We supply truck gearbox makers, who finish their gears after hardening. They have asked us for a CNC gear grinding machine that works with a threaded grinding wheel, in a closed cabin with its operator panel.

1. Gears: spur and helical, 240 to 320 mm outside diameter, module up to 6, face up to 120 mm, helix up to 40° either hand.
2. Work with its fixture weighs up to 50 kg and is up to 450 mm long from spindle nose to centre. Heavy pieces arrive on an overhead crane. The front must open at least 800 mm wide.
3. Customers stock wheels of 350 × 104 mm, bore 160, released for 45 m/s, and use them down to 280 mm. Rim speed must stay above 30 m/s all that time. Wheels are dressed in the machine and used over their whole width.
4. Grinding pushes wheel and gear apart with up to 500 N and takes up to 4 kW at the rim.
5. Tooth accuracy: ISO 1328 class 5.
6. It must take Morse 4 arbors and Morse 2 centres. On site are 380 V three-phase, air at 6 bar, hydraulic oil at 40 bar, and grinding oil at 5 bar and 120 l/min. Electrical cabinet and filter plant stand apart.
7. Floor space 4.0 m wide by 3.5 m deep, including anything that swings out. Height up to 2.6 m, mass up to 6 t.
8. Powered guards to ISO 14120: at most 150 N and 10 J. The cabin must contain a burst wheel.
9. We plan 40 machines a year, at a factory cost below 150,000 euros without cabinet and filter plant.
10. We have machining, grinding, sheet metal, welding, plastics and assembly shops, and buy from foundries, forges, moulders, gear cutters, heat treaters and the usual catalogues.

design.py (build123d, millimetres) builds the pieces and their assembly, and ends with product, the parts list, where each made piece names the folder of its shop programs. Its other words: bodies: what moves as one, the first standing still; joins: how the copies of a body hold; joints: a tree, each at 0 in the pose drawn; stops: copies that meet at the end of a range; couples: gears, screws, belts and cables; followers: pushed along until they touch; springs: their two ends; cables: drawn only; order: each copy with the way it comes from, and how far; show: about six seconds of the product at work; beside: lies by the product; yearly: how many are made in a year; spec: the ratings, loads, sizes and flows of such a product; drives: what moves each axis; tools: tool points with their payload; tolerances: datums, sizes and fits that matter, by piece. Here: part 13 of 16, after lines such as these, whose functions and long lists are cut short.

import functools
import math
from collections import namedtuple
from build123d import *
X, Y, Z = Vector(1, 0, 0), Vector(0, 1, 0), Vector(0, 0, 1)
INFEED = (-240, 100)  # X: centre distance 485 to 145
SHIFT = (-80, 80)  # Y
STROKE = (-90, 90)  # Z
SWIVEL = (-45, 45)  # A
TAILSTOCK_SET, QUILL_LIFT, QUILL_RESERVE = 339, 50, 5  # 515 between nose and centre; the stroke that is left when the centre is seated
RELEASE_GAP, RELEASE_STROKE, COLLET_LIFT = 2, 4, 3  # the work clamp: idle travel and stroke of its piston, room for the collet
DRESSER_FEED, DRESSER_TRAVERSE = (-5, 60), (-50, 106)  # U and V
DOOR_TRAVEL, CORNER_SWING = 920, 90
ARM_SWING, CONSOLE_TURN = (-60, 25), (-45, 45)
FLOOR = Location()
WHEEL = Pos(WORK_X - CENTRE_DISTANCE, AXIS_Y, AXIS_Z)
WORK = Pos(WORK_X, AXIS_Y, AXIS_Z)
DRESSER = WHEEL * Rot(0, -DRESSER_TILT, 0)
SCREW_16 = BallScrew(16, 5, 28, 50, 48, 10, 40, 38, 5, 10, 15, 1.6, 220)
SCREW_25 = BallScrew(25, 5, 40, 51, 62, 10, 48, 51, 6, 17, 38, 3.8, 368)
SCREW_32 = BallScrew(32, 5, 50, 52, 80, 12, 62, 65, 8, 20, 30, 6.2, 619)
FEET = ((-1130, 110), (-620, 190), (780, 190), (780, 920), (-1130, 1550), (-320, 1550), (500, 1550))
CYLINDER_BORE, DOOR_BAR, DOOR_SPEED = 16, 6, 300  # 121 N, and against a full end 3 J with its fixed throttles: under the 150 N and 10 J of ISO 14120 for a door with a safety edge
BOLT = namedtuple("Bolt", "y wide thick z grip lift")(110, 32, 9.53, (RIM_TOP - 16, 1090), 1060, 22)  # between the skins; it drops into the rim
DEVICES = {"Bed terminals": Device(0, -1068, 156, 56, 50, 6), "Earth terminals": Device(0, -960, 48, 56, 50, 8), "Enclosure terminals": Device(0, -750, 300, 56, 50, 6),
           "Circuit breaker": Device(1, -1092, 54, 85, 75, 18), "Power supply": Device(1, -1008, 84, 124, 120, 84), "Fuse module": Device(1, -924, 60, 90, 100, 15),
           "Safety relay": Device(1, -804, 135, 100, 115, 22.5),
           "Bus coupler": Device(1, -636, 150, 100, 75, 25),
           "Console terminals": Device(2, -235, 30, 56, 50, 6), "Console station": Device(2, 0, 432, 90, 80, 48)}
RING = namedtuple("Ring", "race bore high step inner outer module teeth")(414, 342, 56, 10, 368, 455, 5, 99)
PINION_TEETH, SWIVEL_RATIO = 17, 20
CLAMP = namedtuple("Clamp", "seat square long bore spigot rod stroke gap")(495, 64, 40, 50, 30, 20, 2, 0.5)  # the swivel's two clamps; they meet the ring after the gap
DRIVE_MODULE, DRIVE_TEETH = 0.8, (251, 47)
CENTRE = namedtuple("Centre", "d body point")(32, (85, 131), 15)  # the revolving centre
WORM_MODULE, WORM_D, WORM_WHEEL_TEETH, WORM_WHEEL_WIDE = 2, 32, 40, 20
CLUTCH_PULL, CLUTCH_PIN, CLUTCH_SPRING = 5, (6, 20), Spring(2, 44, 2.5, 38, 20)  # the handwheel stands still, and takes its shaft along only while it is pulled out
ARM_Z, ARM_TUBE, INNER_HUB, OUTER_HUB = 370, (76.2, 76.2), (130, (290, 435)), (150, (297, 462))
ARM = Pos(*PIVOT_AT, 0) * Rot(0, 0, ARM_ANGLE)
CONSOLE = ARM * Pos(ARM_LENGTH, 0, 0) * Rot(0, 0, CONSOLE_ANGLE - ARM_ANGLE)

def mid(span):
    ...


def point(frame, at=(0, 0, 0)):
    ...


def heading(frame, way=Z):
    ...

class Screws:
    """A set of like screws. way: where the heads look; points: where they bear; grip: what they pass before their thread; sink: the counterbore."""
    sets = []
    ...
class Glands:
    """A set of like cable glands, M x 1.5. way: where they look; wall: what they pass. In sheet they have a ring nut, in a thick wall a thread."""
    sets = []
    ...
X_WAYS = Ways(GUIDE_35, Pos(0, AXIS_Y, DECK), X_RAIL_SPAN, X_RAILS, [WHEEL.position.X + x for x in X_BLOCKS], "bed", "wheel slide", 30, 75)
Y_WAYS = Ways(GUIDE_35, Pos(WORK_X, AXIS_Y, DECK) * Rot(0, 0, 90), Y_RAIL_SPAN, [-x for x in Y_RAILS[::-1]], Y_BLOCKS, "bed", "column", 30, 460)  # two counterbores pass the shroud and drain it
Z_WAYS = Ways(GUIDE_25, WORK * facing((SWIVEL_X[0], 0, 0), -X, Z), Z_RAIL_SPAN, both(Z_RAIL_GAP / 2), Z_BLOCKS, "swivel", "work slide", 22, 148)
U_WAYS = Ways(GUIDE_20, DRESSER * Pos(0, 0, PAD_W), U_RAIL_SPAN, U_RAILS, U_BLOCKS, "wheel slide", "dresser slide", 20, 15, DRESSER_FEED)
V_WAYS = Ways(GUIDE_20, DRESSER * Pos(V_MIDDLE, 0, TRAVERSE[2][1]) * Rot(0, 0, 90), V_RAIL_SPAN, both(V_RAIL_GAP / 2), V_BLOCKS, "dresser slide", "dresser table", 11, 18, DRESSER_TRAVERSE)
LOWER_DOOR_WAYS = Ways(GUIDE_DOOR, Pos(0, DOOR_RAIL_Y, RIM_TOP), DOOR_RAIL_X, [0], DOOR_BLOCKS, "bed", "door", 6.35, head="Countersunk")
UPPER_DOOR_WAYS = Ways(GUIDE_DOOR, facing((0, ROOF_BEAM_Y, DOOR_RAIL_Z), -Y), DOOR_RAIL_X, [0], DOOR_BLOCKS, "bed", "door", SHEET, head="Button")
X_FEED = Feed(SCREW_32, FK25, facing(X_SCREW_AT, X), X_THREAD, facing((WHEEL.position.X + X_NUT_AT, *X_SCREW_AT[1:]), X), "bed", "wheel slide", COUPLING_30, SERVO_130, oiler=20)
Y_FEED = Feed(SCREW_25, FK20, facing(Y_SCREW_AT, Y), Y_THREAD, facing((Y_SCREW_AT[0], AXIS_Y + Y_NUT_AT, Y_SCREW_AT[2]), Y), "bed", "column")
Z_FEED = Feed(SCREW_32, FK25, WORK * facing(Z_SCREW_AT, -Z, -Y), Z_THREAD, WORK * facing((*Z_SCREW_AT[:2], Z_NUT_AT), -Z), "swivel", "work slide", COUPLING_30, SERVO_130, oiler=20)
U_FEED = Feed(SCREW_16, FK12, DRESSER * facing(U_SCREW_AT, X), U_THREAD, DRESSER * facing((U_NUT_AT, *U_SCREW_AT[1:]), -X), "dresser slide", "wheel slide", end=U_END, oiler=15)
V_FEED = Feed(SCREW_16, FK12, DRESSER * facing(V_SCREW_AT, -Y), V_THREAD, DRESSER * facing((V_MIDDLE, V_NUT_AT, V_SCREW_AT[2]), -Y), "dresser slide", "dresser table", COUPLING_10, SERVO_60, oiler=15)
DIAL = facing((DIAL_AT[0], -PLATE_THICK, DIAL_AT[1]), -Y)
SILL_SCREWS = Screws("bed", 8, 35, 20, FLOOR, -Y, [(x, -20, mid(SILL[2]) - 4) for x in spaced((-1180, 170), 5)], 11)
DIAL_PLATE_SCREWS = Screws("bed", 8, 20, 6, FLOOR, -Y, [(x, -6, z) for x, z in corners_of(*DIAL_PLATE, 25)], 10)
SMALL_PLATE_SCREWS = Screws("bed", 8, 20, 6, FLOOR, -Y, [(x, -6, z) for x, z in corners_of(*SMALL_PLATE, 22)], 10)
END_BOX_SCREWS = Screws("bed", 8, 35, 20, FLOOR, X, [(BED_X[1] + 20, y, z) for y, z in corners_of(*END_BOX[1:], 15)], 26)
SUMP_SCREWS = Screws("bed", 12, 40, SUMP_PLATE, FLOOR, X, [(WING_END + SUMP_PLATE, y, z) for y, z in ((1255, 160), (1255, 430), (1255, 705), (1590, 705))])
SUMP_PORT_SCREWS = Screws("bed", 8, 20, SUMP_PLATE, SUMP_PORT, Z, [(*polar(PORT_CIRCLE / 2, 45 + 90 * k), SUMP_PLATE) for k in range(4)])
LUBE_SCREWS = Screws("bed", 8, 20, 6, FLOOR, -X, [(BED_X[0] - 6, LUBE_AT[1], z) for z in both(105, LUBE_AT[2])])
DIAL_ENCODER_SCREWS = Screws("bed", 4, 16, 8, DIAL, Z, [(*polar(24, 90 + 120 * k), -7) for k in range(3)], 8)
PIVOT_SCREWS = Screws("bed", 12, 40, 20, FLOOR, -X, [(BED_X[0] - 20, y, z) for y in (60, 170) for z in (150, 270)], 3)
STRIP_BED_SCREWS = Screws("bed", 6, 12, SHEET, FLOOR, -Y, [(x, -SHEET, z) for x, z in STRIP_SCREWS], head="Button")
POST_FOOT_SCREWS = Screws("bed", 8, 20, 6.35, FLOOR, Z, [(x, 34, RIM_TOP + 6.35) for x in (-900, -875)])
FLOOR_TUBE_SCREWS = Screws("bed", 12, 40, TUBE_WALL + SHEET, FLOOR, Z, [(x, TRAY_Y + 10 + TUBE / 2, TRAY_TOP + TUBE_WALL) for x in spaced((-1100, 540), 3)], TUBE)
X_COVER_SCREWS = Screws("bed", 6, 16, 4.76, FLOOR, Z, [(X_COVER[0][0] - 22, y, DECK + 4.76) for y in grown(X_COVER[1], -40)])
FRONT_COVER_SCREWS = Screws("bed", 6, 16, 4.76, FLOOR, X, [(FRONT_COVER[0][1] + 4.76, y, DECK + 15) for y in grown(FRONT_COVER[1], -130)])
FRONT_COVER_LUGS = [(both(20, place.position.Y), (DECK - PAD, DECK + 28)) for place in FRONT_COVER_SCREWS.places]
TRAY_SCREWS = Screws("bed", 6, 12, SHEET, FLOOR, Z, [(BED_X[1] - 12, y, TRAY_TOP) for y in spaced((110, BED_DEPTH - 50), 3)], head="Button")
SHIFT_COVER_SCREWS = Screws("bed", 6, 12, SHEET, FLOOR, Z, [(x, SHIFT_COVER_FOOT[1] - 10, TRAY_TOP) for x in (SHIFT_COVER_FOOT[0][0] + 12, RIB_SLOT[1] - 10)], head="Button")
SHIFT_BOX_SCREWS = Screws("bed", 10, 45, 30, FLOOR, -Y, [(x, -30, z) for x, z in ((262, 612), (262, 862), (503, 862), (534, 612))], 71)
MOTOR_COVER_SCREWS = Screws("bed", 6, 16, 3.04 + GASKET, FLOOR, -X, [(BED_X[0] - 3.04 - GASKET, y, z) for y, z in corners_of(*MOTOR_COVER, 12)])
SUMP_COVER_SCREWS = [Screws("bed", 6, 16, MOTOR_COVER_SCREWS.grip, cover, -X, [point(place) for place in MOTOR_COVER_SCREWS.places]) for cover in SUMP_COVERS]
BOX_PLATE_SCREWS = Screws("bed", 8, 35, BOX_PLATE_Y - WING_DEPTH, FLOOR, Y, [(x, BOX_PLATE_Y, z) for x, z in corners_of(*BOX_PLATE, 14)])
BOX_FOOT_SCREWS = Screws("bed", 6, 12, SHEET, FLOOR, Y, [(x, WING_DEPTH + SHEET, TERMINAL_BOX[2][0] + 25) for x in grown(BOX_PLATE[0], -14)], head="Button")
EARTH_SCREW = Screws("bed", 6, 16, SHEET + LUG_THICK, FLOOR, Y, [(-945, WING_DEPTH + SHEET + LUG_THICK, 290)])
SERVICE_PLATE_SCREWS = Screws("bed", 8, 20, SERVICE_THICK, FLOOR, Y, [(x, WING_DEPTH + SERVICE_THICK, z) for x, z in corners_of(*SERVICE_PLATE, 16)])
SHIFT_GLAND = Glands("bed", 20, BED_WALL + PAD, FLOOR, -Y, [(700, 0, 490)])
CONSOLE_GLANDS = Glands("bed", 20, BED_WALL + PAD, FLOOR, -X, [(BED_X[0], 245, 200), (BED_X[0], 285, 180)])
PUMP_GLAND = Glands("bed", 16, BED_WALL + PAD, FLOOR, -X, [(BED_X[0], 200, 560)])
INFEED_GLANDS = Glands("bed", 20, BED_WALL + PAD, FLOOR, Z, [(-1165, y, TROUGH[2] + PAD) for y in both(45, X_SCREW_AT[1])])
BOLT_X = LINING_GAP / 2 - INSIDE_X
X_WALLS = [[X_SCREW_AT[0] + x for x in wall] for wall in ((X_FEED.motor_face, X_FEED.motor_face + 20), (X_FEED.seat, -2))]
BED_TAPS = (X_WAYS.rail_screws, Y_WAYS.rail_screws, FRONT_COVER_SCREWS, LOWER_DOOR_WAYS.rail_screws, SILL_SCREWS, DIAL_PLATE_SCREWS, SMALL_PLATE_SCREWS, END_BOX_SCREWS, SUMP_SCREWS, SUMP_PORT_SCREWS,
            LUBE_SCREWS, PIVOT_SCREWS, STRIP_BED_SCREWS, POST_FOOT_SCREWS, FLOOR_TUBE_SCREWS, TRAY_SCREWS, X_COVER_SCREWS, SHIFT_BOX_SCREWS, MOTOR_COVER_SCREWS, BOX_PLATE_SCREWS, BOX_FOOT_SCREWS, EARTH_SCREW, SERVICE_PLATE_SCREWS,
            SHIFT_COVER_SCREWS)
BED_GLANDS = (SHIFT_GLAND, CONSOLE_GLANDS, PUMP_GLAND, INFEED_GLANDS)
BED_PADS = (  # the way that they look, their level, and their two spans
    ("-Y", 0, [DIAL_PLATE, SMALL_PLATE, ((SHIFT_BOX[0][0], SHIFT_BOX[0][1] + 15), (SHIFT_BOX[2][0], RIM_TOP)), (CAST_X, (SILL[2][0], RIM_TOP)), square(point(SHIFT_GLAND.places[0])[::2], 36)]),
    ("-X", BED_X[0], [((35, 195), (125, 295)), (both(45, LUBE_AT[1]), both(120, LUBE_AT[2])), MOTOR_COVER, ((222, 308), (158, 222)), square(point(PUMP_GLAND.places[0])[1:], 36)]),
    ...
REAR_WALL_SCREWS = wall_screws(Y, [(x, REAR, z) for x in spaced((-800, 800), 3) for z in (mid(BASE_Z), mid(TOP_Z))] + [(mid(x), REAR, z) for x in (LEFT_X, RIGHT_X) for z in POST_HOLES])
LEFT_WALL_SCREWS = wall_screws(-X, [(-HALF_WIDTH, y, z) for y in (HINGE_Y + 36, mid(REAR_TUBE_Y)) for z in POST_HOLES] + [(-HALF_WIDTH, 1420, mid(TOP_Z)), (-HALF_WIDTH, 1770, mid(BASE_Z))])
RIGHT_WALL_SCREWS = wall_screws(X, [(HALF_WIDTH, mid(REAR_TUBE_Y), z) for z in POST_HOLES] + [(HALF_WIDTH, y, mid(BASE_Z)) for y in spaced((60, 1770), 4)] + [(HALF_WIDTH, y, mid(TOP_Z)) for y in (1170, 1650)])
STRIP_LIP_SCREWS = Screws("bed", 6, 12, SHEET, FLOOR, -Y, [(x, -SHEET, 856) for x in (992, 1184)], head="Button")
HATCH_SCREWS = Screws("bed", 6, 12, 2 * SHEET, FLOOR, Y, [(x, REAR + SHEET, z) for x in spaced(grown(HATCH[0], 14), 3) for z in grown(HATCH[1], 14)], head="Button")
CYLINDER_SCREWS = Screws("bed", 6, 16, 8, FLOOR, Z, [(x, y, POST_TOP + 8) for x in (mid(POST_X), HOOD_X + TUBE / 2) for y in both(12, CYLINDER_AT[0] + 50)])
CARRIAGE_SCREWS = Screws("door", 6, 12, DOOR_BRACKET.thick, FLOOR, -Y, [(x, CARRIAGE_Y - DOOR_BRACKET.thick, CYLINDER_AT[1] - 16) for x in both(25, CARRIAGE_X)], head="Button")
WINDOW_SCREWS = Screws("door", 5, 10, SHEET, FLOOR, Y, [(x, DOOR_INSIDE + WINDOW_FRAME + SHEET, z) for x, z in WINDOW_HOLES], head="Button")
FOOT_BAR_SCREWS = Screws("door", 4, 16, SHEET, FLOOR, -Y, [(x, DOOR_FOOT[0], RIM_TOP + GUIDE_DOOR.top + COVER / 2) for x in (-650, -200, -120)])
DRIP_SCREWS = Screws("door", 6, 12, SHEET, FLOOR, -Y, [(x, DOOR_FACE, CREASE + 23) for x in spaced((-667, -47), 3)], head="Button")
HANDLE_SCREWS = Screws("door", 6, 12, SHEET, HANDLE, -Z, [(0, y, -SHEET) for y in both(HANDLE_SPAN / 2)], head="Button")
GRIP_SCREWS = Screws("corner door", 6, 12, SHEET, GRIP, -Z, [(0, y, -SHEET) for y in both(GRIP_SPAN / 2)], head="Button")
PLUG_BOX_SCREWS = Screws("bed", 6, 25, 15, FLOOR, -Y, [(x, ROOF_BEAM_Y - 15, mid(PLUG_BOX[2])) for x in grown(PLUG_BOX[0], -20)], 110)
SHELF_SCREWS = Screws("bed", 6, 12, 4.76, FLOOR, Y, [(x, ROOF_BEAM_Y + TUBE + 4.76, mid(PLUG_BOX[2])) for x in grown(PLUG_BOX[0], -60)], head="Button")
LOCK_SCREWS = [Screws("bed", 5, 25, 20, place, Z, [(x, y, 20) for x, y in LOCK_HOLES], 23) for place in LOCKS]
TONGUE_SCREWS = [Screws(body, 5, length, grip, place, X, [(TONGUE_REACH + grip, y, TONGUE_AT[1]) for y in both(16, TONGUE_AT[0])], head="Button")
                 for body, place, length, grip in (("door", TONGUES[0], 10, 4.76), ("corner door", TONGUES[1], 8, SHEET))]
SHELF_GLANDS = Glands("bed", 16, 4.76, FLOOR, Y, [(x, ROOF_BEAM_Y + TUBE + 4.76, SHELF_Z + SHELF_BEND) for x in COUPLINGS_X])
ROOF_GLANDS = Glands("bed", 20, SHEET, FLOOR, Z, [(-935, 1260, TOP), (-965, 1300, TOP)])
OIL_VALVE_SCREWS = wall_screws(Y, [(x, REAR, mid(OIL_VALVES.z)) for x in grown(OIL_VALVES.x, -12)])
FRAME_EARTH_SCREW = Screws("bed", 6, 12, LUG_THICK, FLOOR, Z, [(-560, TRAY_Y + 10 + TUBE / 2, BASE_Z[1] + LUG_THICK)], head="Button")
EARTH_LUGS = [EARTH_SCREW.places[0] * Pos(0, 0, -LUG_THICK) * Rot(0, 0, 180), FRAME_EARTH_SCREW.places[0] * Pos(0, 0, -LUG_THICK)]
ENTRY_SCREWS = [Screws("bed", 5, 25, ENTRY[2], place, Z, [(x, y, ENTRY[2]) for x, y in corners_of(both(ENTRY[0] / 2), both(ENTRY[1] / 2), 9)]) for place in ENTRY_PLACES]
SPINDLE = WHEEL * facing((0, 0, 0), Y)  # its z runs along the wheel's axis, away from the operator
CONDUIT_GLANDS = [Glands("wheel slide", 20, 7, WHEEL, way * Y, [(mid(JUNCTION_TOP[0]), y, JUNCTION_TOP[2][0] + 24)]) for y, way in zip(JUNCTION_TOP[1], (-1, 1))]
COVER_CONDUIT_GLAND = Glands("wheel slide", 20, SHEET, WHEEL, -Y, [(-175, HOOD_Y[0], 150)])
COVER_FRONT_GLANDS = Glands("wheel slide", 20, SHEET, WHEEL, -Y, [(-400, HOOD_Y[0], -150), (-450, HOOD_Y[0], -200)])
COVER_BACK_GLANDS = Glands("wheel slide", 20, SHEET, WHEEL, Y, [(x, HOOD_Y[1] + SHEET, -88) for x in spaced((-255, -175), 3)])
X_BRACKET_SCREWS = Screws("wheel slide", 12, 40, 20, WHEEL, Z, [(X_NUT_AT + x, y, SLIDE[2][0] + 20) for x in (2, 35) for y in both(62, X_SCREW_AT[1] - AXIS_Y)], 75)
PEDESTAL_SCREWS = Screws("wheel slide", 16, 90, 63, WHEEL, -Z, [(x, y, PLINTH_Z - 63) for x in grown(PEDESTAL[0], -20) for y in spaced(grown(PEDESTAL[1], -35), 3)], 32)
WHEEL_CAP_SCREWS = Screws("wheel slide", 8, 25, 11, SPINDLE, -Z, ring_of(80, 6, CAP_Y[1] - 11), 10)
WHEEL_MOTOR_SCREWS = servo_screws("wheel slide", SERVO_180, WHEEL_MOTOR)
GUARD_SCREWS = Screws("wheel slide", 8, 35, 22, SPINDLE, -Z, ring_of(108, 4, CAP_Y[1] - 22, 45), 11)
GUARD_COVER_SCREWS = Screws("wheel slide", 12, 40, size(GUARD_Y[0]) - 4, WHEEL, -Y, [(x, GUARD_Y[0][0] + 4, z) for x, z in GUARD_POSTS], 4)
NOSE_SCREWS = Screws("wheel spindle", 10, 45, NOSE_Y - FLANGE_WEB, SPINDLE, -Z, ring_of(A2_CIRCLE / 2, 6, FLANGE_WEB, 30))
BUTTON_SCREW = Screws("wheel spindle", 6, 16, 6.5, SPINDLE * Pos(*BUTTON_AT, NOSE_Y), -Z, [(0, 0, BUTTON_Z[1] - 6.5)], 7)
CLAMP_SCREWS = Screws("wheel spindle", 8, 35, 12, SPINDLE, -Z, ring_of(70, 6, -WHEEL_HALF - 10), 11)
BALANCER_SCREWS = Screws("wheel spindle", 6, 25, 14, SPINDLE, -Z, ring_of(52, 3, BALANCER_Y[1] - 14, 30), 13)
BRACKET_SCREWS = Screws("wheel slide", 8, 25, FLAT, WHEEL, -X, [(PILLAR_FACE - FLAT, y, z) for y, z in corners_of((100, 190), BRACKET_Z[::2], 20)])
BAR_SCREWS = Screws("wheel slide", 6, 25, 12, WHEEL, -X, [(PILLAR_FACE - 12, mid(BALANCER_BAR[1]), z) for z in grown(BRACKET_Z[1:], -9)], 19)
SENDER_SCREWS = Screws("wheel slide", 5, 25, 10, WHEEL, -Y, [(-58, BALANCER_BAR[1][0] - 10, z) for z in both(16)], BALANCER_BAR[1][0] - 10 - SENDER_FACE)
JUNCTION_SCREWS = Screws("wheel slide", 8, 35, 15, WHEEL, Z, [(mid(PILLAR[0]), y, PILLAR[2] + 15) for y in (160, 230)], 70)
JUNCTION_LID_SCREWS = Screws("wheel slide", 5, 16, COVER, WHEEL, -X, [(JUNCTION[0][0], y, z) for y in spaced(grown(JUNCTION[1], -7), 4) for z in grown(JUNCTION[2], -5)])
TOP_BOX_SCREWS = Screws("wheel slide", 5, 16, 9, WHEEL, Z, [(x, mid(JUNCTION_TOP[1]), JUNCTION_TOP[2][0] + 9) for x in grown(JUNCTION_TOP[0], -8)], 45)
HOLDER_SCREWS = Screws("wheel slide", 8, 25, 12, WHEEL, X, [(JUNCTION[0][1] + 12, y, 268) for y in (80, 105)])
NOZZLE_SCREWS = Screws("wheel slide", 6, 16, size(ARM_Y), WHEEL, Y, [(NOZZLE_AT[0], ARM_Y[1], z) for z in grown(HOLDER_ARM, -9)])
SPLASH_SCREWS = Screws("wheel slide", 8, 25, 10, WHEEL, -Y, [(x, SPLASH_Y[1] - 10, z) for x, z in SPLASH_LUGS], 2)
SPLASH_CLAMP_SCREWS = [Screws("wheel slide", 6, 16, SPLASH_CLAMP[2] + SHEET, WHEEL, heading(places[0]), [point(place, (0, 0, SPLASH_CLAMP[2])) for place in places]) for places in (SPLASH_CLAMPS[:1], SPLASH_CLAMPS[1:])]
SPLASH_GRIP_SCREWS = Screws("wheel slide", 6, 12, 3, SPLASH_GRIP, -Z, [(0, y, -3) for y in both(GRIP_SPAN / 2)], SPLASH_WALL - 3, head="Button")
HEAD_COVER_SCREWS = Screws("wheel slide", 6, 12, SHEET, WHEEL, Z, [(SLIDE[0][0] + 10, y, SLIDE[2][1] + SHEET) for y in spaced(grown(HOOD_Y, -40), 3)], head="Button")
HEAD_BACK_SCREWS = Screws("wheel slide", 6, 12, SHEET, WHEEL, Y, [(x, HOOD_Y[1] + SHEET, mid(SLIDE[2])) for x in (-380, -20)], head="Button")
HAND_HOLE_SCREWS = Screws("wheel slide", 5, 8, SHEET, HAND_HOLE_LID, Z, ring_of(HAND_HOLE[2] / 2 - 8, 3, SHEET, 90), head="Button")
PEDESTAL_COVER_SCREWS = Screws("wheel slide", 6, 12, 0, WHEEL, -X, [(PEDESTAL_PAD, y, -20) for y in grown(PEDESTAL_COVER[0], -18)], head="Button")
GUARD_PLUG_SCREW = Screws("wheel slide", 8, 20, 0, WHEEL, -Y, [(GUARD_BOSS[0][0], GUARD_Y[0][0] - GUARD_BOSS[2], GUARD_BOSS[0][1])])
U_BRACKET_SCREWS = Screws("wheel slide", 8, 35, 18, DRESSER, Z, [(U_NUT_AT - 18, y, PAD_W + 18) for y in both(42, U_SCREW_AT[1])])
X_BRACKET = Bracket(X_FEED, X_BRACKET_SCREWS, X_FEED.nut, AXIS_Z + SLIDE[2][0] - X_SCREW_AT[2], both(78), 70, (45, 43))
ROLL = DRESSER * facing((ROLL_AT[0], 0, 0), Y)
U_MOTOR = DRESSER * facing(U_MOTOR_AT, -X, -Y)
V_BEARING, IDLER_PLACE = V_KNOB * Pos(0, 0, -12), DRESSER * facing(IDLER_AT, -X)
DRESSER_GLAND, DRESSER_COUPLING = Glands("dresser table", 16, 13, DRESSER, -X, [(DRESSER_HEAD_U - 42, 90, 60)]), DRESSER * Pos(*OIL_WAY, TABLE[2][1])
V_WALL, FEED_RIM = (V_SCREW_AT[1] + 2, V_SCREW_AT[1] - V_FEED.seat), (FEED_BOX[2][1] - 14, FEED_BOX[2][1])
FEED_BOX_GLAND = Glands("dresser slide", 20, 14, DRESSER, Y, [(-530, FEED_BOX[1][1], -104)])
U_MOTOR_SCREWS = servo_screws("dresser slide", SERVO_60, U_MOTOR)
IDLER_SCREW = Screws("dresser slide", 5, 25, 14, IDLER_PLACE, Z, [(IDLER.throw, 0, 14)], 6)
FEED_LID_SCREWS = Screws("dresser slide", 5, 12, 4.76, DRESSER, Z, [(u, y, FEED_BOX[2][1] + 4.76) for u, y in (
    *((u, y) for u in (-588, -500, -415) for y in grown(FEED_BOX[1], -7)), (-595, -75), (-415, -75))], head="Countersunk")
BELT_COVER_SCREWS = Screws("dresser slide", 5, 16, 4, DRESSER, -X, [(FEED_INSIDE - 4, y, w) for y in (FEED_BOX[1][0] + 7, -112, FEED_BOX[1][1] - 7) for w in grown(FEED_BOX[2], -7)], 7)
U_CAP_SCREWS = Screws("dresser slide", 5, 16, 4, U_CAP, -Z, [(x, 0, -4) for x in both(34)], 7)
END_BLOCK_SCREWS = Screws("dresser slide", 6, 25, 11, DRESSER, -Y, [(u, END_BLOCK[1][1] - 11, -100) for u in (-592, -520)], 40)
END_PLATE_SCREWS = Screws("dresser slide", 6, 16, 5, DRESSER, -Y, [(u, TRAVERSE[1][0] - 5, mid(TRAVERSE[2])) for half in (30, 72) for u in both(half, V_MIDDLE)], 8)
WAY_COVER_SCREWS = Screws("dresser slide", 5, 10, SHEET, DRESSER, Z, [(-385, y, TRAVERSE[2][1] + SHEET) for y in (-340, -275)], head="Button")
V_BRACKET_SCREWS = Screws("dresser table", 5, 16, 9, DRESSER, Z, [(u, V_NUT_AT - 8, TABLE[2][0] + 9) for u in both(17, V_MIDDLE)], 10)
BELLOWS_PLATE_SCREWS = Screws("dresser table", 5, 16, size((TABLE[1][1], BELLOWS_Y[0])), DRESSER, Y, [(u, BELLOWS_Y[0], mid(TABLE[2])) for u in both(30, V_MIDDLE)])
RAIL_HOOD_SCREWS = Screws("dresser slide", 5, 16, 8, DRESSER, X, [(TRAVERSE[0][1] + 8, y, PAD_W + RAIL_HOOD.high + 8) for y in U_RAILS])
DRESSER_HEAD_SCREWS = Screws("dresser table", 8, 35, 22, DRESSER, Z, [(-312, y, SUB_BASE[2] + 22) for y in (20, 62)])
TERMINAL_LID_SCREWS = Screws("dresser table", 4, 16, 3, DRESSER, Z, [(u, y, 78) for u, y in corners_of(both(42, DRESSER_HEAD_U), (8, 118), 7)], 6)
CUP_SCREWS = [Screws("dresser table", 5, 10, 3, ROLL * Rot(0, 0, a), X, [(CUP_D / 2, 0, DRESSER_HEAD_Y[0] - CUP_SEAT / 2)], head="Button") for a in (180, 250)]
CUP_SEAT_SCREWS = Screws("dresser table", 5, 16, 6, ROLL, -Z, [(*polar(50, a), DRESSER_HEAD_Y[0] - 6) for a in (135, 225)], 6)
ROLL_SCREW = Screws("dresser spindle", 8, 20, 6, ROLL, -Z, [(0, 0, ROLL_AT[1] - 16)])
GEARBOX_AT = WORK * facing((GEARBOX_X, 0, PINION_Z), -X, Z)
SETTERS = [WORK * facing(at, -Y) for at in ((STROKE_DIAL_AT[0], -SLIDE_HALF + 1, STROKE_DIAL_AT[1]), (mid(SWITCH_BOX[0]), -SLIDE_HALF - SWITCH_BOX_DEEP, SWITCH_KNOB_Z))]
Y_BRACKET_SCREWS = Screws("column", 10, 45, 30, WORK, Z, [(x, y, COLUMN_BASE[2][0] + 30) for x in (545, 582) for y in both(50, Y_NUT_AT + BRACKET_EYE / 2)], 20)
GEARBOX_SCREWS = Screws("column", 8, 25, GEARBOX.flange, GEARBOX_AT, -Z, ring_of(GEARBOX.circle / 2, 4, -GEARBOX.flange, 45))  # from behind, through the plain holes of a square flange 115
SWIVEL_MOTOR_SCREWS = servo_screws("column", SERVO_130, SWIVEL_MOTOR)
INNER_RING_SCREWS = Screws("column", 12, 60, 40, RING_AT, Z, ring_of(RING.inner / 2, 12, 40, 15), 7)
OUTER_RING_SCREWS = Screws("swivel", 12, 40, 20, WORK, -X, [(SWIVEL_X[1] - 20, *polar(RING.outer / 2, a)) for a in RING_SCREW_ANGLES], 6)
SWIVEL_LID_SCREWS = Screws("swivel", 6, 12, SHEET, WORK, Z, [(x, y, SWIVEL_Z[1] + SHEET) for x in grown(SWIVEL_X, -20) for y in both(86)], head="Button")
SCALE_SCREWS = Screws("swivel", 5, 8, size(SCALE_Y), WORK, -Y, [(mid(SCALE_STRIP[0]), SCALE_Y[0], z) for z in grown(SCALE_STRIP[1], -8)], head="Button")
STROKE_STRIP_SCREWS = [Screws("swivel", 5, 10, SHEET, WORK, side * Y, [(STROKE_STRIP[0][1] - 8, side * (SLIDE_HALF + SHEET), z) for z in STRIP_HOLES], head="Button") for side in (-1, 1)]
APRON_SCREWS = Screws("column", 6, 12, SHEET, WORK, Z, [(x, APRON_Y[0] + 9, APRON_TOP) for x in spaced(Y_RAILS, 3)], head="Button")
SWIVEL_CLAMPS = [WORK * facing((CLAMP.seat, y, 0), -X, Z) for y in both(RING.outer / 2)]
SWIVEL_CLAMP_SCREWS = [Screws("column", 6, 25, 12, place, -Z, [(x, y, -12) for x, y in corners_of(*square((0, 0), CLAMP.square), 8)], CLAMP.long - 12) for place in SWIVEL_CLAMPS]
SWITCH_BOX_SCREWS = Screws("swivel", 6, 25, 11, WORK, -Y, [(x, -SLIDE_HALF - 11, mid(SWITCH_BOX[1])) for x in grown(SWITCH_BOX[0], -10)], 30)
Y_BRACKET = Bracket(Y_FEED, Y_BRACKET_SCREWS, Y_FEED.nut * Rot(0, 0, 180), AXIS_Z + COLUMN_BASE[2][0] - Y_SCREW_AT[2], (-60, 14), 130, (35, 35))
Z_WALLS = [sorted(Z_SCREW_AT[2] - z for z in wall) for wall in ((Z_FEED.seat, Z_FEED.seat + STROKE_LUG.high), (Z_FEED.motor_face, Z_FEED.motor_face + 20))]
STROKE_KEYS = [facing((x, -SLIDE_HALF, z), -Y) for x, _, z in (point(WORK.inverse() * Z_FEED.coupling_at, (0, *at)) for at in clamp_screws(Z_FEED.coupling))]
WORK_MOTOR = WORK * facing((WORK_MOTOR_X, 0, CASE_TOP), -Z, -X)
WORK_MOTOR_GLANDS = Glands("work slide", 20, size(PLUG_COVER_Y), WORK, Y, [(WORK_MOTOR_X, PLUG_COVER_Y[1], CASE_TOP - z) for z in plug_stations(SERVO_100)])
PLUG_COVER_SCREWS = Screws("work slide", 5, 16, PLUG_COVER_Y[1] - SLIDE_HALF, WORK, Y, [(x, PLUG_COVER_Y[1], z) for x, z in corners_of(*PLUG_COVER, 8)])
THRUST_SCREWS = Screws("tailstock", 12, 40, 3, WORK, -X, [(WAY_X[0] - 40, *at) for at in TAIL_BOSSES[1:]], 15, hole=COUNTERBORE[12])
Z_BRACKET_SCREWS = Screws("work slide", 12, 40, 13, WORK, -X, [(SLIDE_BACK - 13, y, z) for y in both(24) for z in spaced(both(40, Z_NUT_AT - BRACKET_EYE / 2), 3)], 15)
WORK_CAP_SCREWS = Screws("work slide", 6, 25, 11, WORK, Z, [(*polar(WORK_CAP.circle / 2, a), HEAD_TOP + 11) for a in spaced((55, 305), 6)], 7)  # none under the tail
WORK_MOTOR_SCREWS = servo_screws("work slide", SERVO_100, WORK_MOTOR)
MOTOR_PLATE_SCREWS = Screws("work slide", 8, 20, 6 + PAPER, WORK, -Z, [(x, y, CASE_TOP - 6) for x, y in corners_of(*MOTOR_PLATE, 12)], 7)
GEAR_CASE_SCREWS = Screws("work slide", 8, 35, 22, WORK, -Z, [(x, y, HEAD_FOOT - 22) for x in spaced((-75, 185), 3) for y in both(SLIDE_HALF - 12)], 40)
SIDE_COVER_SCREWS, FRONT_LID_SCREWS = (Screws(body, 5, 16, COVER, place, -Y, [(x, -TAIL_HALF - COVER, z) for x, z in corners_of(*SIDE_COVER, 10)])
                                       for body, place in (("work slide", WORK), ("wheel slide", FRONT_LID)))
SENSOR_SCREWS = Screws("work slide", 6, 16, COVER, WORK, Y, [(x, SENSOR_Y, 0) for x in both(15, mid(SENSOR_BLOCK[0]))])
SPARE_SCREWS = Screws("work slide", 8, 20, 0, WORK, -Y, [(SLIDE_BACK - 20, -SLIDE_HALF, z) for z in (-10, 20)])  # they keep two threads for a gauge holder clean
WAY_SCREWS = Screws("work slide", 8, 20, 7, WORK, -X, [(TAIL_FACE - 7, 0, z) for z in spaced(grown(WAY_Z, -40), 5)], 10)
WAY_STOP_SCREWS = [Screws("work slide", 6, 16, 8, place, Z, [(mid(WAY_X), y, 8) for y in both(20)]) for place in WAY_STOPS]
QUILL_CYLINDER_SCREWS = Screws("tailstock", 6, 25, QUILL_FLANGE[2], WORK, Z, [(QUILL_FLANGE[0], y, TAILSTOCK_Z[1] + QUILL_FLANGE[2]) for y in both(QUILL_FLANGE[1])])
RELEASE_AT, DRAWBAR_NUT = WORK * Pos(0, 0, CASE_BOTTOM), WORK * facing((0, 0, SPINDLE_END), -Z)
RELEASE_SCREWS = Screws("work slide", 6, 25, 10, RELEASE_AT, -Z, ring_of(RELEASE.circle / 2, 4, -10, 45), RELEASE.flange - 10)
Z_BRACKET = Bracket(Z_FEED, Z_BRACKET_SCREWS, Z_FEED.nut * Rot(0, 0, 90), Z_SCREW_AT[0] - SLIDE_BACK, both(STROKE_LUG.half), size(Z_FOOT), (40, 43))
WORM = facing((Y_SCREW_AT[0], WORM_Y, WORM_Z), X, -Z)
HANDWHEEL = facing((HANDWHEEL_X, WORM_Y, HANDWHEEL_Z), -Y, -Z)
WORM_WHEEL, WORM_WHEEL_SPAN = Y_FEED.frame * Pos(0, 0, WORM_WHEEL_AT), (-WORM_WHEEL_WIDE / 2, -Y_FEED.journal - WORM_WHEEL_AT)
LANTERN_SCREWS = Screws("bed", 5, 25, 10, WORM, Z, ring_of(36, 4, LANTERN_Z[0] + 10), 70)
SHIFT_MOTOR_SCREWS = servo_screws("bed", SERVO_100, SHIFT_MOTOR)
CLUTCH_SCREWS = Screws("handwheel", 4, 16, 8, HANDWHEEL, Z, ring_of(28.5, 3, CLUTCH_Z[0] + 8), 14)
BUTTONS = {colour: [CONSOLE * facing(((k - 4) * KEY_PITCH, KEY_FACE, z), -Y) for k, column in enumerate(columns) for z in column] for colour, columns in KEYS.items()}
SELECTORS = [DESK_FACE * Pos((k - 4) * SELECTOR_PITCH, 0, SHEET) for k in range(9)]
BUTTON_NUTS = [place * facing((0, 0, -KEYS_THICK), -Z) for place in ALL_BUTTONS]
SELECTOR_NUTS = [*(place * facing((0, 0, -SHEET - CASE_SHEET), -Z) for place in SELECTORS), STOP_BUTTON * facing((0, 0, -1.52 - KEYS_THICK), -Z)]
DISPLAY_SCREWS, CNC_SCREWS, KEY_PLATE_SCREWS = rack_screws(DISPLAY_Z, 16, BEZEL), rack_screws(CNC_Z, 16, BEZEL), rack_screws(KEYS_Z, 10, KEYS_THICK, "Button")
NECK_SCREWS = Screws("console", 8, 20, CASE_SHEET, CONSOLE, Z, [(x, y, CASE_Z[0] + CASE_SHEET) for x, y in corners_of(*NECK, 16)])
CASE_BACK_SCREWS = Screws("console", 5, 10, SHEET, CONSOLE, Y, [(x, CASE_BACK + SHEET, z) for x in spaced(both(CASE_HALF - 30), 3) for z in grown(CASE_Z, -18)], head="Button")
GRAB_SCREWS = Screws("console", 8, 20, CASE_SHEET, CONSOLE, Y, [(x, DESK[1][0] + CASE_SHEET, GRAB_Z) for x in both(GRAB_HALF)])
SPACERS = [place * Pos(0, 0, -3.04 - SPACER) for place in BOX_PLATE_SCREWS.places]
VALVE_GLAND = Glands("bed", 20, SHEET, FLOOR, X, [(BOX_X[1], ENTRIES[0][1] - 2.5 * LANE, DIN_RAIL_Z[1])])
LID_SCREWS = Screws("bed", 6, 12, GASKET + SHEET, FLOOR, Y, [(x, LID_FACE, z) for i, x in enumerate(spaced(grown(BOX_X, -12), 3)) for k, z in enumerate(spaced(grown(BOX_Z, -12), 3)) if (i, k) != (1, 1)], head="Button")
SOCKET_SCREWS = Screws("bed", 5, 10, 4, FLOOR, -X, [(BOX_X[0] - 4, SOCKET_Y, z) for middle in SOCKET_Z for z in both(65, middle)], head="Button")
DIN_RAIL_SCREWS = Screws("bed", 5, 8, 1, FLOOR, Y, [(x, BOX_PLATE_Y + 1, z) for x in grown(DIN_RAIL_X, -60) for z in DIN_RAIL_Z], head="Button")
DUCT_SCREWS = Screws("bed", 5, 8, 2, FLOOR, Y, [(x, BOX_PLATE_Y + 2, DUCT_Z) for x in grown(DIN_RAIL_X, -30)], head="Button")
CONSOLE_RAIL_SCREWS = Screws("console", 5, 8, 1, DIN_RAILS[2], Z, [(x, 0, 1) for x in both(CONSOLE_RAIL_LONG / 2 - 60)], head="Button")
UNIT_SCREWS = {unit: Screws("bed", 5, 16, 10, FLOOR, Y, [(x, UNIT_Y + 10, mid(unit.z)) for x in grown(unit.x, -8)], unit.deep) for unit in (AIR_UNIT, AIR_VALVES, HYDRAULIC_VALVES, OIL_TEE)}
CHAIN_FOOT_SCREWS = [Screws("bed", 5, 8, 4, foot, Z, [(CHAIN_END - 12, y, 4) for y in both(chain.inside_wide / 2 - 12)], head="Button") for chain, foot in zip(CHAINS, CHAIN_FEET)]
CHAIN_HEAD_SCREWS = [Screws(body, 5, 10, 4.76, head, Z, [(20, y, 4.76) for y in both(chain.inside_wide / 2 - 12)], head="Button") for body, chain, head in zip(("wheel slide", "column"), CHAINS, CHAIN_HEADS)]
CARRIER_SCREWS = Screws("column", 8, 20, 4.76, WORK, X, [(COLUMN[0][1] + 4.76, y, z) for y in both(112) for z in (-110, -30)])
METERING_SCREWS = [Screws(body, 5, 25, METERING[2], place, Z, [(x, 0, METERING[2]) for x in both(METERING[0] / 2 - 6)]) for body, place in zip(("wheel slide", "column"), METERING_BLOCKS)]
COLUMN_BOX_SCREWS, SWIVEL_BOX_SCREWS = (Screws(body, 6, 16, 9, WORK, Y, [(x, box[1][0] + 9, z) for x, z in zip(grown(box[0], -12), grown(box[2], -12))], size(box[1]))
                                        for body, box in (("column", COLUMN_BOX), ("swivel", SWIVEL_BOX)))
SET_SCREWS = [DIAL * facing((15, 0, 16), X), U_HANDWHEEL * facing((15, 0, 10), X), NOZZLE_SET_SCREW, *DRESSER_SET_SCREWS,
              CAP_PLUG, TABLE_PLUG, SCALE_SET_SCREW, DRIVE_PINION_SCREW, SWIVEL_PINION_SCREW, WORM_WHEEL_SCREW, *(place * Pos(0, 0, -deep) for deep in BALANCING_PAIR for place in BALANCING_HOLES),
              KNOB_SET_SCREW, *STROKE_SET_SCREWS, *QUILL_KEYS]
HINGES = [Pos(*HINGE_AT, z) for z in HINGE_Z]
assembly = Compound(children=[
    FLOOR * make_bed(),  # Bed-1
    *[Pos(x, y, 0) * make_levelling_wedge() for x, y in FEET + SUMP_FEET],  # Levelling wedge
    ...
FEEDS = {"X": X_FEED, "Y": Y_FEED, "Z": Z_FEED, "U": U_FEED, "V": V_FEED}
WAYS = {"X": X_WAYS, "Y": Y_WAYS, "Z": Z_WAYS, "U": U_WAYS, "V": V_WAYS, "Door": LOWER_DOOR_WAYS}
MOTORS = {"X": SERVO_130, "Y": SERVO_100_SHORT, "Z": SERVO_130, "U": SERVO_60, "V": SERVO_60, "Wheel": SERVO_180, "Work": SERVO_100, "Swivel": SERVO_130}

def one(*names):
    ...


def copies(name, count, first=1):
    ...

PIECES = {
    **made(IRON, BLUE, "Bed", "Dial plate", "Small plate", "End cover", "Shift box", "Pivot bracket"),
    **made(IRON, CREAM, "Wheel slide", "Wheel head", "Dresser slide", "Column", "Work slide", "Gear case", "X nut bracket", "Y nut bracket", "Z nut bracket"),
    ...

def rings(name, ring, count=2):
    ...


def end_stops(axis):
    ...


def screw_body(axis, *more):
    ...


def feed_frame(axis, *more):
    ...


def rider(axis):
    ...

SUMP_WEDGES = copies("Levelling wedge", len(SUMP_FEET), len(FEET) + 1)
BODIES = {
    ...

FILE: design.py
    "handwheel shaft": one("Handwheel shaft", "Helical gear-2", "Circlip 12", "Dowel 6x20-3") + copies("Sealed bearing inner", 2, 2),
    "handwheel": one("Handwheel", "Handwheel scale", "Handwheel washer", "Hood plug-4", "Handwheel grip", "Knurled screw", "Set screw M6x10-8"),
    "column": one("Column", "Slewing inner ring", "Gearbox housing", "Swivel motor case", "Y chain carrier", "Y chain end", "Metering block-2", "Column box", "Column apron")
    + copies("Clamp cylinder", 2) + rider("Y"),
    "front clamp": ["Clamp piston-1"], "rear clamp": ["Clamp piston-2"],
    "swivel pinion": one("Gearbox output", "Swivel pinion", "Set screw M6x10-10"),
    "swivel motor": one("Gearbox input", "Swivel motor shaft"),
    "swivel": feed_frame("Z", "Swivel", "Slewing outer ring", "Swivel lid", "Stroke scale", "Stroke switch box", "Swivel box", "Buffer-5", "Buffer-6") + copies("Stroke strip", 2) + copies("Stroke encoder case", 2),
    "stroke dial": one("Stroke encoder shaft-1", "Stroke dial", "Set screw M6x10-19"),
    "stroke knob": one("Stroke encoder shaft-2", "Traverse knob-2", "Set screw M6x10-20"),
    "z screw": screw_body("Z", "Z coupling", "Z motor shaft"),
    "work slide": one("Work slide", "Side cover", "Work bearing cap", "Nose seal", "O-ring-2", "Encoder nut", "Work motor case", "Work motor plate", "Gear case", "Tailstock way", "Shaft seal", "Sight glass", "Encoder head",
                      "Sensor bracket", "Tooth sensor", "Release cylinder", "Gear case gasket", "Seal carrier", "Hub seal", "Breather", "Plug cover", "Plug cover gasket")
    + copies("Brake pad", 2) + copies("Brake spring", 2)
    + copies("Dowel 6x20", 2) + copies("Screw plug", 2) + copies("Way stop", 2) + rings("Work upper", "outer") + rings("Work lower", "outer") + rider("Z"),
    "work spindle": one("Work spindle", "Lock nut M70", "Lock nut M60-2", "Lock nut M50-1", "Lock nut M50-2", "Splash cone", "Drive gear key", "Drive gear", "Slip liner", "Damping ring", "Arbor", "Disc springs", "Encoder ring")
    + rings("Work upper", "inner") + rings("Work lower", "inner"),
    "collet": one("Collet", "Collet pin", "Pull rod", "Drawbar", "Drawbar nut"),
    "release": one("Release piston"),
    "work motor": one("Work motor shaft", "Drive pinion", "Set screw M6x10-9"),
    "tailstock": one("Tailstock", "Tailstock knob", "Quill cylinder") + copies("Set screw M6x10", 2, 21),
    "quill": one("Quill", "Live centre body", "Quill piston"),
    "centre": one("Live centre point"),
    "arm": one("Inner hub", "Arm tube", "Outer hub") + copies("Pivot bush", 2),
    "console": one("Console neck", "Stop pin-2", "Lock nut M60-4", "Console shell", "Console back", "Position display", "Control panel", "Panel keys", "Key plate", "Selector strip", "Stop label", "Emergency stop", "Grab bar",
                   "Console pin", "Pivot washer-2", "Console bar", "Console DIN rail", "Console terminals", "Console station")
    + copies("Console side", 2) + [name for colour, places in BUTTONS.items() for name in copies(f"{colour} button", len(places))]
    + copies("Ring nut M16", len(BUTTON_NUTS)) + copies("Selector", len(SELECTORS)) + copies("Ring nut M22", len(SELECTOR_NUTS)),
}
for held in Screws.sets:
    BODIES[held.body] += held.names
for through in Glands.sets:
    BODIES[through.body] += through.names + through.nut_names


def joined(how, hub, *others):
    return [[*one(other, hub), how] for other in others]


JOINS = [
    *(["Bed-1", wedge, "rests"] for wedge in copies("Levelling wedge", len(FEET))),
    *joined("weld", "Sump shell", "Sump back", *copies("Sump end", 2)), *joined("weld", "Sump back", "Sump outlet"), *(["Sump shell-1", wedge, "rests"] for wedge in SUMP_WEDGES),
    *joined("weld", "Terminal box", "Socket wall", "Gland wall", "Terminal box frame"), *joined("weld", "Riser", "Left base tube", "Left top tube", "Hinge post"),
    *joined("weld", "Rear tray", "X chain way", "Floor duct-1", "Sump outlet-2", *copies("Entry plinth", 2)), *joined("weld", "Side tray", "Y chain way", "Floor duct-2"),
    *joined("weld", "Door post", "Lock plate"), *joined("weld", "Door", "Tongue lug"), *joined("glue", "Hood", "Door wiper", "Roof wiper"),
    *joined("glue", "Window gasket-1", "Door", "Window pane"), *joined("glue", "Window retainer", "Window gasket-2"),
    *joined("weld", "Head cover back", "X chain carrier"), *joined("weld", "Console bar", *copies("Console side", 2)),
    *(join for name, device in DEVICES.items() for join in joined("snap", ("DIN rail-1", "DIN rail-2", "Console DIN rail")[device.rail], name)),
    *joined("weld", "Rear tray", "Side tray", "Right base tube", "Left base tube", "Floor cross tube", "Rear cross tube-1"),
    *joined("weld", "Side tray", "Tray lip", "Right base tube"),
    *joined("weld", "Rear post-1", "Right base tube", "Right top tube"), *joined("weld", "Rear post-2", "Left base tube", "Left top tube"),
    *joined("weld", "Right top tube", "Rear cross tube-2", "Roof beam", "Rear roof"),
    *joined("weld", "Left top tube", "Rear cross tube-2", "Roof beam", "Rear roof", "Left roof", "Hinge post"),
    *joined("weld", "Roof beam", "Door head tube", *copies("Lamp hanger", 2)),
    *joined("weld", "Hinge post", "Corner door stop", *copies("Hinge pin half", 2)), *joined("weld", "Plug box hanger", "Roof beam", "Plug box arm"),
    *joined("weld", "Door post", "Door head tube", "Door post slant"), *joined("weld", "Door post slant", "Door post foot"), *joined("glue", "Door post", "Door seal"),
    *joined("weld", "Rear wall", "Extraction collar", *copies("Hatch bar", 2)), *joined("glue", "Key plate", "Stop label"),
    *joined("weld", "Hood", "Right wall", "Hood trim", "Hood trim slant", "Roof trim"),
    *joined("weld", "Door", "Door stile", "Door stile slant", "Louvre baffle", "Door foot bar", "Door bracket", "Window frame"),
    *joined("weld", "Corner door side", "Corner door front", "Corner door lining", *copies("Hinge socket half", 2)), *joined("weld", "Corner door front", "Corner door lining"),
    *joined("glue", "Hinge post", "Roof wiper-2"),
    *joined("weld", "Head cover", "Head cover front", "Head cover back"),
    *joined("braze", "Nozzle", "Nozzle lip"), *joined("glue", "Dresser table", "Oil pipe"),
    *joined("press", "Gear case", "Shaft seal"), *joined("press", "Seal carrier", "Work slide", "Hub seal"), *joined("press", "Lantern", "Worm seal"),
    *joined("press", "Bed", "Y screw seal"), *joined("press", "Work bearing cap", "Nose seal"), *joined("press", "Balancer bracket", *copies("Dowel 6x20", 2, 4)),
    *joined("glue", "Dresser slide", "Bellows"), *joined("glue", "Infeed bellows end", "Infeed bellows"), *joined("glue", "Front bellows end", "Front bellows"),
    *joined("weld", "Arm tube", "Inner hub", "Outer hub"), *joined("weld", "Console shell", *copies("Console side", 2)),
    *(join for axis in "XZV" for join in joined("clamp", f"{axis} coupling", f"{axis} screw", f"{axis} motor shaft")),
    *joined("clamp", "Y coupling", "Worm shaft", "Y motor shaft"), *joined("clamp", "Wheel coupling", "Wheel spindle", "Wheel motor shaft"),
    *joined("clamp", "U screw pulley", "U screw"), *joined("clamp", "U motor pulley", "U motor shaft"), *joined("clamp", "Gearbox input", "Swivel motor shaft"),
    *joined("press", "Dial ring", "Dial wheel"), *joined("press", "Dresser scale ring", "Dresser handwheel"),
    *joined("press", "Dresser slide", "Feed box plug"),
    *joined("press", "Gearbox output", "Swivel pinion"), *joined("press", "Y screw", "Worm wheel"),
    *joined("press", "Work spindle", "Splash cone", "Arbor", "Encoder ring"), *joined("press", "Quill", "Live centre body"),
    *joined("press", "Worm shaft", "Helical gear-1"), *joined("press", "Handwheel shaft", "Helical gear-2", "Dowel 6x20-3"), *joined("press", "Shift box", "Handwheel bush", "Worm plug"),
    *joined("snap", "Handwheel shaft", "Circlip 12"), *joined("press", "Handwheel washer", "Hood plug-4"),
    *joined("press", "Pivot bracket", "Pivot pin", "Stop pin-1"), *joined("press", "Console neck", "Console pin", "Stop pin-2"),
    *joined("press", "Inner hub", "Pivot bush-1"), *joined("press", "Outer hub", "Pivot bush-2"),
    *joined("press", "Collet pin", "Collet", "Pull rod"), *joined("glue", "Drive gear", "Slip liner"), *joined("rests", "Slip liner", "Damping ring"),
    *joined("press", "Work slide", *copies("Dowel 6x20", 2)), *joined("press", "Wheel slide", *copies("Pedestal dowel", 2)), *joined("press", "Bed", *copies("Shift box dowel", 2)),
    *joined("press", "Hood", "Hood plug", "Hood peg"), *joined("weld", "Head cover front", "Gutter"), *joined("press", "Head cover front", *copies("Hood plug", 2, 2)),
]


def joint(name, kind, on, moves, frame, way=Z, span=None, **more):
    return {"name": name, "type": kind, "on": on, "moves": moves, "at": point(frame), "axis": heading(frame, way), **({"range": list(span)} if span else {}), **more}


def rotor(name, on, frame, way=Z, **more):
    return joint(name, "hinge", on, name, frame, way, **more)


JOINTS = [
    joint("x axis", "slide", "bed", "wheel slide", WHEEL, X, INFEED),
    joint("y axis", "slide", "bed", "column", WORK, Y, SHIFT),
    joint("a axis", "hinge", "column", "swivel", WORK, X, SWIVEL),
    joint("z axis", "slide", "swivel", "work slide", WORK, Z, STROKE),
    joint("u axis", "slide", "wheel slide", "dresser slide", DRESSER, X, DRESSER_FEED),
    joint("v axis", "slide", "dresser slide", "dresser table", DRESSER, Y, DRESSER_TRAVERSE),
    rotor("wheel spindle", "wheel slide", SPINDLE), rotor("work spindle", "work slide", WORK), rotor("dresser spindle", "dresser table", ROLL),
    joint("tailstock", "slide", "work slide", "tailstock", WORK, Z, (0, TAILSTOCK_SET), holds_by=one(THRUST_SCREWS.names[0], "Tailstock way")),
    joint("quill", "slide", "tailstock", "quill", WORK, Z, (0, QUILL_LIFT)), rotor("centre", "quill", WORK * Pos(0, 0, mid(CENTRE.body))),
    joint("release", "slide", "work slide", "release", RELEASE_AT, Z, (0, RELEASE_STROKE)),
    joint("collet", "slide", "work spindle", "collet", WORK, Z, (0, COLLET_LIFT)),
    *(joint(name, "slide", "column", name, place, Z, (0, CLAMP.gap)) for name, place in zip(("front clamp", "rear clamp"), SWIVEL_CLAMPS)),
    joint("door", "slide", "bed", "door", LOWER_DOOR_WAYS.frame, X, (0, DOOR_TRAVEL)),
    joint("corner door", "hinge", "bed", "corner door", HINGES[0], -Z, (0, CORNER_SWING), holds_by="hand", after={"door bolt": BOLT.lift}),
    joint("door bolt", "slide", "corner door", "door bolt", Pos(BOLT_X, BOLT.y, BOLT.grip), Z, (0, BOLT.lift), holds_by="hand"),
    joint("console arm", "hinge", "bed", "arm", ARM * Pos(0, 0, ARM_Z), Z, ARM_SWING, holds_by="hand"),
    joint("console", "hinge", "arm", "console", CONSOLE * Pos(0, 0, ARM_Z), Z, CONSOLE_TURN, holds_by="hand"),
    rotor("dial", "bed", DIAL, holds_by=one("Dial encoder shaft", "Dial encoder case")),
    *(rotor(name, "swivel", place, holds_by=[f"Stroke encoder shaft-{k}", f"Stroke encoder case-{k}"]) for k, name, place in zip((1, 2), ("stroke dial", "stroke knob"), SETTERS)),
    rotor("x screw", "bed", X_FEED.frame), rotor("y screw", "bed", Y_FEED.frame), rotor("z screw", "swivel", Z_FEED.frame),
    rotor("u screw", "dresser slide", U_FEED.frame), rotor("u motor", "dresser slide", U_MOTOR, -Z), rotor("u idler", "dresser slide", IDLER_PLACE, -Z), rotor("v screw", "dresser slide", V_FEED.frame),
    rotor("worm", "bed", WORM), rotor("handwheel shaft", "bed", HANDWHEEL),
    joint("handwheel", "turn-slide", "bed", "handwheel", HANDWHEEL, Z, (0, CLUTCH_PULL)),
    rotor("swivel pinion", "column", GEARBOX_AT, -Z), rotor("swivel motor", "column", GEARBOX_AT, -Z), rotor("work motor", "work slide", WORK_MOTOR, -Z),
]


def stop(name, at, *between):
    return {"joint": name, "at": at, "between": one(*between)}

STOPS = [
    *(stop(f"{axis.lower()} axis", WAYS[axis].travel[end], f"{axis} block-{3 + WAYS[axis].struck[end]}", end_stops(axis)[end]) for axis in "UV" for end in (0, 1)),
    stop("z axis", STROKE[0], "Work slide", "Buffer-5"), stop("z axis", STROKE[1], "Z nut bracket", "Buffer-6"),
    *(stop(name, travel[end], slide, f"Buffer-{first + end}") for name, travel, slide, first in (("x axis", INFEED, "Wheel slide", 1), ("y axis", SHIFT, "Column", 3)) for end in (0, 1)),
    stop("tailstock", 0, "Tailstock", "Way stop-1"), stop("tailstock", TAILSTOCK_SET, "Tailstock", "Way stop-2"),
    stop("collet", 0, "Collet", "Arbor"), stop("collet", COLLET_LIFT, "Collet pin", "Arbor"),
    stop("handwheel.slide", 0, "Handwheel", "Shift box"), stop("handwheel.slide", CLUTCH_PULL, "Handwheel", "Handwheel bush"),
    stop("front clamp", CLAMP.gap, "Clamp piston-1", "Slewing outer ring"), stop("rear clamp", CLAMP.gap, "Clamp piston-2", "Slewing outer ring"),
    *(stop("door bolt", at, "Dial grip-2", "Corner door side") for at in (0, BOLT.lift)),
    stop("corner door", 0, "Corner door side", "Left top tube"), stop("corner door", CORNER_SWING, "Corner door side", "Corner door stop"),
    *(stop("console arm", at, "Inner hub", "Stop pin-1") for at in ARM_SWING), *(stop("console", at, "Stop pin-2", "Outer hub") for at in CONSOLE_TURN),
]


def couple(follows, drive, ratio, *between, **more):
    return {"follows": follows, "drive": drive, "ratio": ratio, "between": one(*between), **more}


COUPLES = [
    *(couple(f"{axis.lower()} screw", f"{axis.lower()} axis", way * 360 / FEEDS[axis].screw.lead, f"{axis} screw", f"{axis} nut", unit=True) for axis, way in zip("XYZUV", (-1, -1, 1, 1, 1))),
    {"follows": "u motor", "drive": "u screw", "between": one("U motor pulley", "U screw pulley"), "belt": "U belt-1"},
    {"follows": "u idler", "drive": "u screw", "between": one("Idler roller", "U screw pulley"), "belt": "U belt-1", "crossed": True},
    couple("worm", "y screw", -WORM_WHEEL_TEETH, "Worm shaft", "Worm wheel"),
    couple("handwheel shaft", "worm", -1, "Helical gear-2", "Helical gear-1"),
    couple("swivel pinion", "a axis", -RING.teeth / PINION_TEETH, "Swivel pinion", "Slewing outer ring"),
    couple("swivel motor", "swivel pinion", SWIVEL_RATIO, "Gearbox input", "Gearbox output", unit=True),
    couple("work motor", "work spindle", -DRIVE_TEETH[0] / DRIVE_TEETH[1], "Drive pinion", "Drive gear"),
]


def servo_drive(name, axis, gain, per_turn, rpm, brake=False):
    """gain: newtons or newton metres at the joint for each newton metre of the motor; per_turn: mm or degrees for each turn of it."""
    motor = MOTORS[axis]
    return {"joint": name, "by": one(f"{axis} motor case", f"{axis} motor shaft"), "rated": round(motor.torque * gain), "peak": round(motor.peak * gain), "speed": round(per_turn * rpm / 60), "brake": brake}


SCREW_GAIN, SWIVEL_GEARING, WORK_GEARING = 0.9 * 2000 * math.pi / SCREW_32.lead, SWIVEL_RATIO * RING.teeth / PINION_TEETH, DRIVE_TEETH[0] / DRIVE_TEETH[1]
SWIVEL_DRIVE = servo_drive("a axis", "Swivel", 0.85 * SWIVEL_GEARING, 360 / SWIVEL_GEARING, 1000, True)
DRIVES = [
    servo_drive("x axis", "X", SCREW_GAIN, SCREW_32.lead, 2000, True), servo_drive("z axis", "Z", SCREW_GAIN, SCREW_32.lead, 2000, True),
    {**servo_drive("y axis", "Y", SCREW_GAIN, SCREW_25.lead / WORM_WHEEL_TEETH, 3000), "rated": 6000, "peak": 12000},  # the drive's current is limited to spare the screw
    servo_drive("u axis", "U", SCREW_GAIN, SCREW_16.lead, 3000), servo_drive("v axis", "V", SCREW_GAIN, SCREW_16.lead, 3000),
    {**SWIVEL_DRIVE, "peak": SWIVEL_DRIVE["rated"]},  # the drive's current is limited to the motor's rated torque, which gives the gearbox's 260 N m
    servo_drive("wheel spindle", "Wheel", 1, 360, 2300), servo_drive("work spindle", "Work", 0.97 * WORK_GEARING, 360 / WORK_GEARING, 3000),
    {"joint": "dresser spindle", "by": one("Dresser motor case", "Dresser motor shaft"), "rated": 0.6, "peak": 1.2, "speed": 36000, "brake": False},
    {"joint": "quill", "by": one("Quill cylinder", "Quill piston"), "rated": 1500, "peak": 1900, "speed": 50, "brake": False},
    {"joint": "release", "by": one("Release cylinder", "Release piston"), "rated": 4500, "peak": 5000, "speed": 20, "brake": False},
    *({"joint": name, "by": [f"Clamp cylinder-{k}", f"Clamp piston-{k}"], "rated": 7000, "peak": 7800, "speed": 5, "brake": False} for k, name in ((1, "front clamp"), (2, "rear clamp"))),
    {"joint": "door", "by": one("Door cylinder", "Door cylinder carriage"), "rated": 103, "peak": 121, "speed": DOOR_SPEED, "brake": False},
]


def put(names, way, travel, **more):
    return {"put": one(*([names] if isinstance(names, str) else names)), "from": list(way), "travel": travel, **more}


def bring(names, *moves, frame=FLOOR):
    """Straight moves, from its place outward."""
    return {"put": one(*([names] if isinstance(names, str) else names)), "path": [heading(frame, Vector(move)) for move in moves]}


def fasten(*sets, more=2, then=()):
    """Screws go in along their axis; then: the moves that bring them there, from their place outward."""
    if then:
        return [bring(s.names, Vector(heading(s.places[0])) * (s.length + more), *then) for s in sets]
    return [put(s.names, heading(s.places[0]), s.length + s.sink + more) for s in sets]


def fit_glands(*sets):
    return [put(names, heading(places[0]), 12) for s in sets for names, places in ((s.names, s.places), (s.nut_names, s.nuts)) if names]


def set_screw(k, travel=22):
    return put(f"Set screw M6x10-{k}", heading(SET_SCREWS[k - 1]), travel)


def group(name, first, *steps):
    return {"group": name, "steps": [{"put": one(*([first] if isinstance(first, str) else first))}, *steps]}


def pair(name, first="case", second="shaft"):
    return [f"{name} {first}", f"{name} {second}"]


def bearing(name, k=1):
    return [f"{name} bearing outer-{k}", f"{name} bearing inner-{k}"]


def lay_ways(name, end, first=1, ways=None):
    """The rails are screwed down, and the blocks slid on from that end."""
    ways = ways or WAYS[name]
    rails, up = len(ways.rails), 130
    steps = [put(copies(f"{name} rail", rails, first), heading(ways.frame), up), *fasten(ways.rail_screws, more=up)]
    for k in (0, 1)[::end]:
        run = ways.span[end > 0] - ways.stations[k] + end * (ways.guide.long / 2 + 2)
        steps.append(bring([f"{name} block-{2 * (first + rail) - 1 + k}" for rail in range(rails)], run * X, up * Z, frame=ways.frame))
    return steps + ([put(end_stops(name), heading(ways.frame), up), *fasten(ways.stop_screws, more=up)] if ways.travel else [])
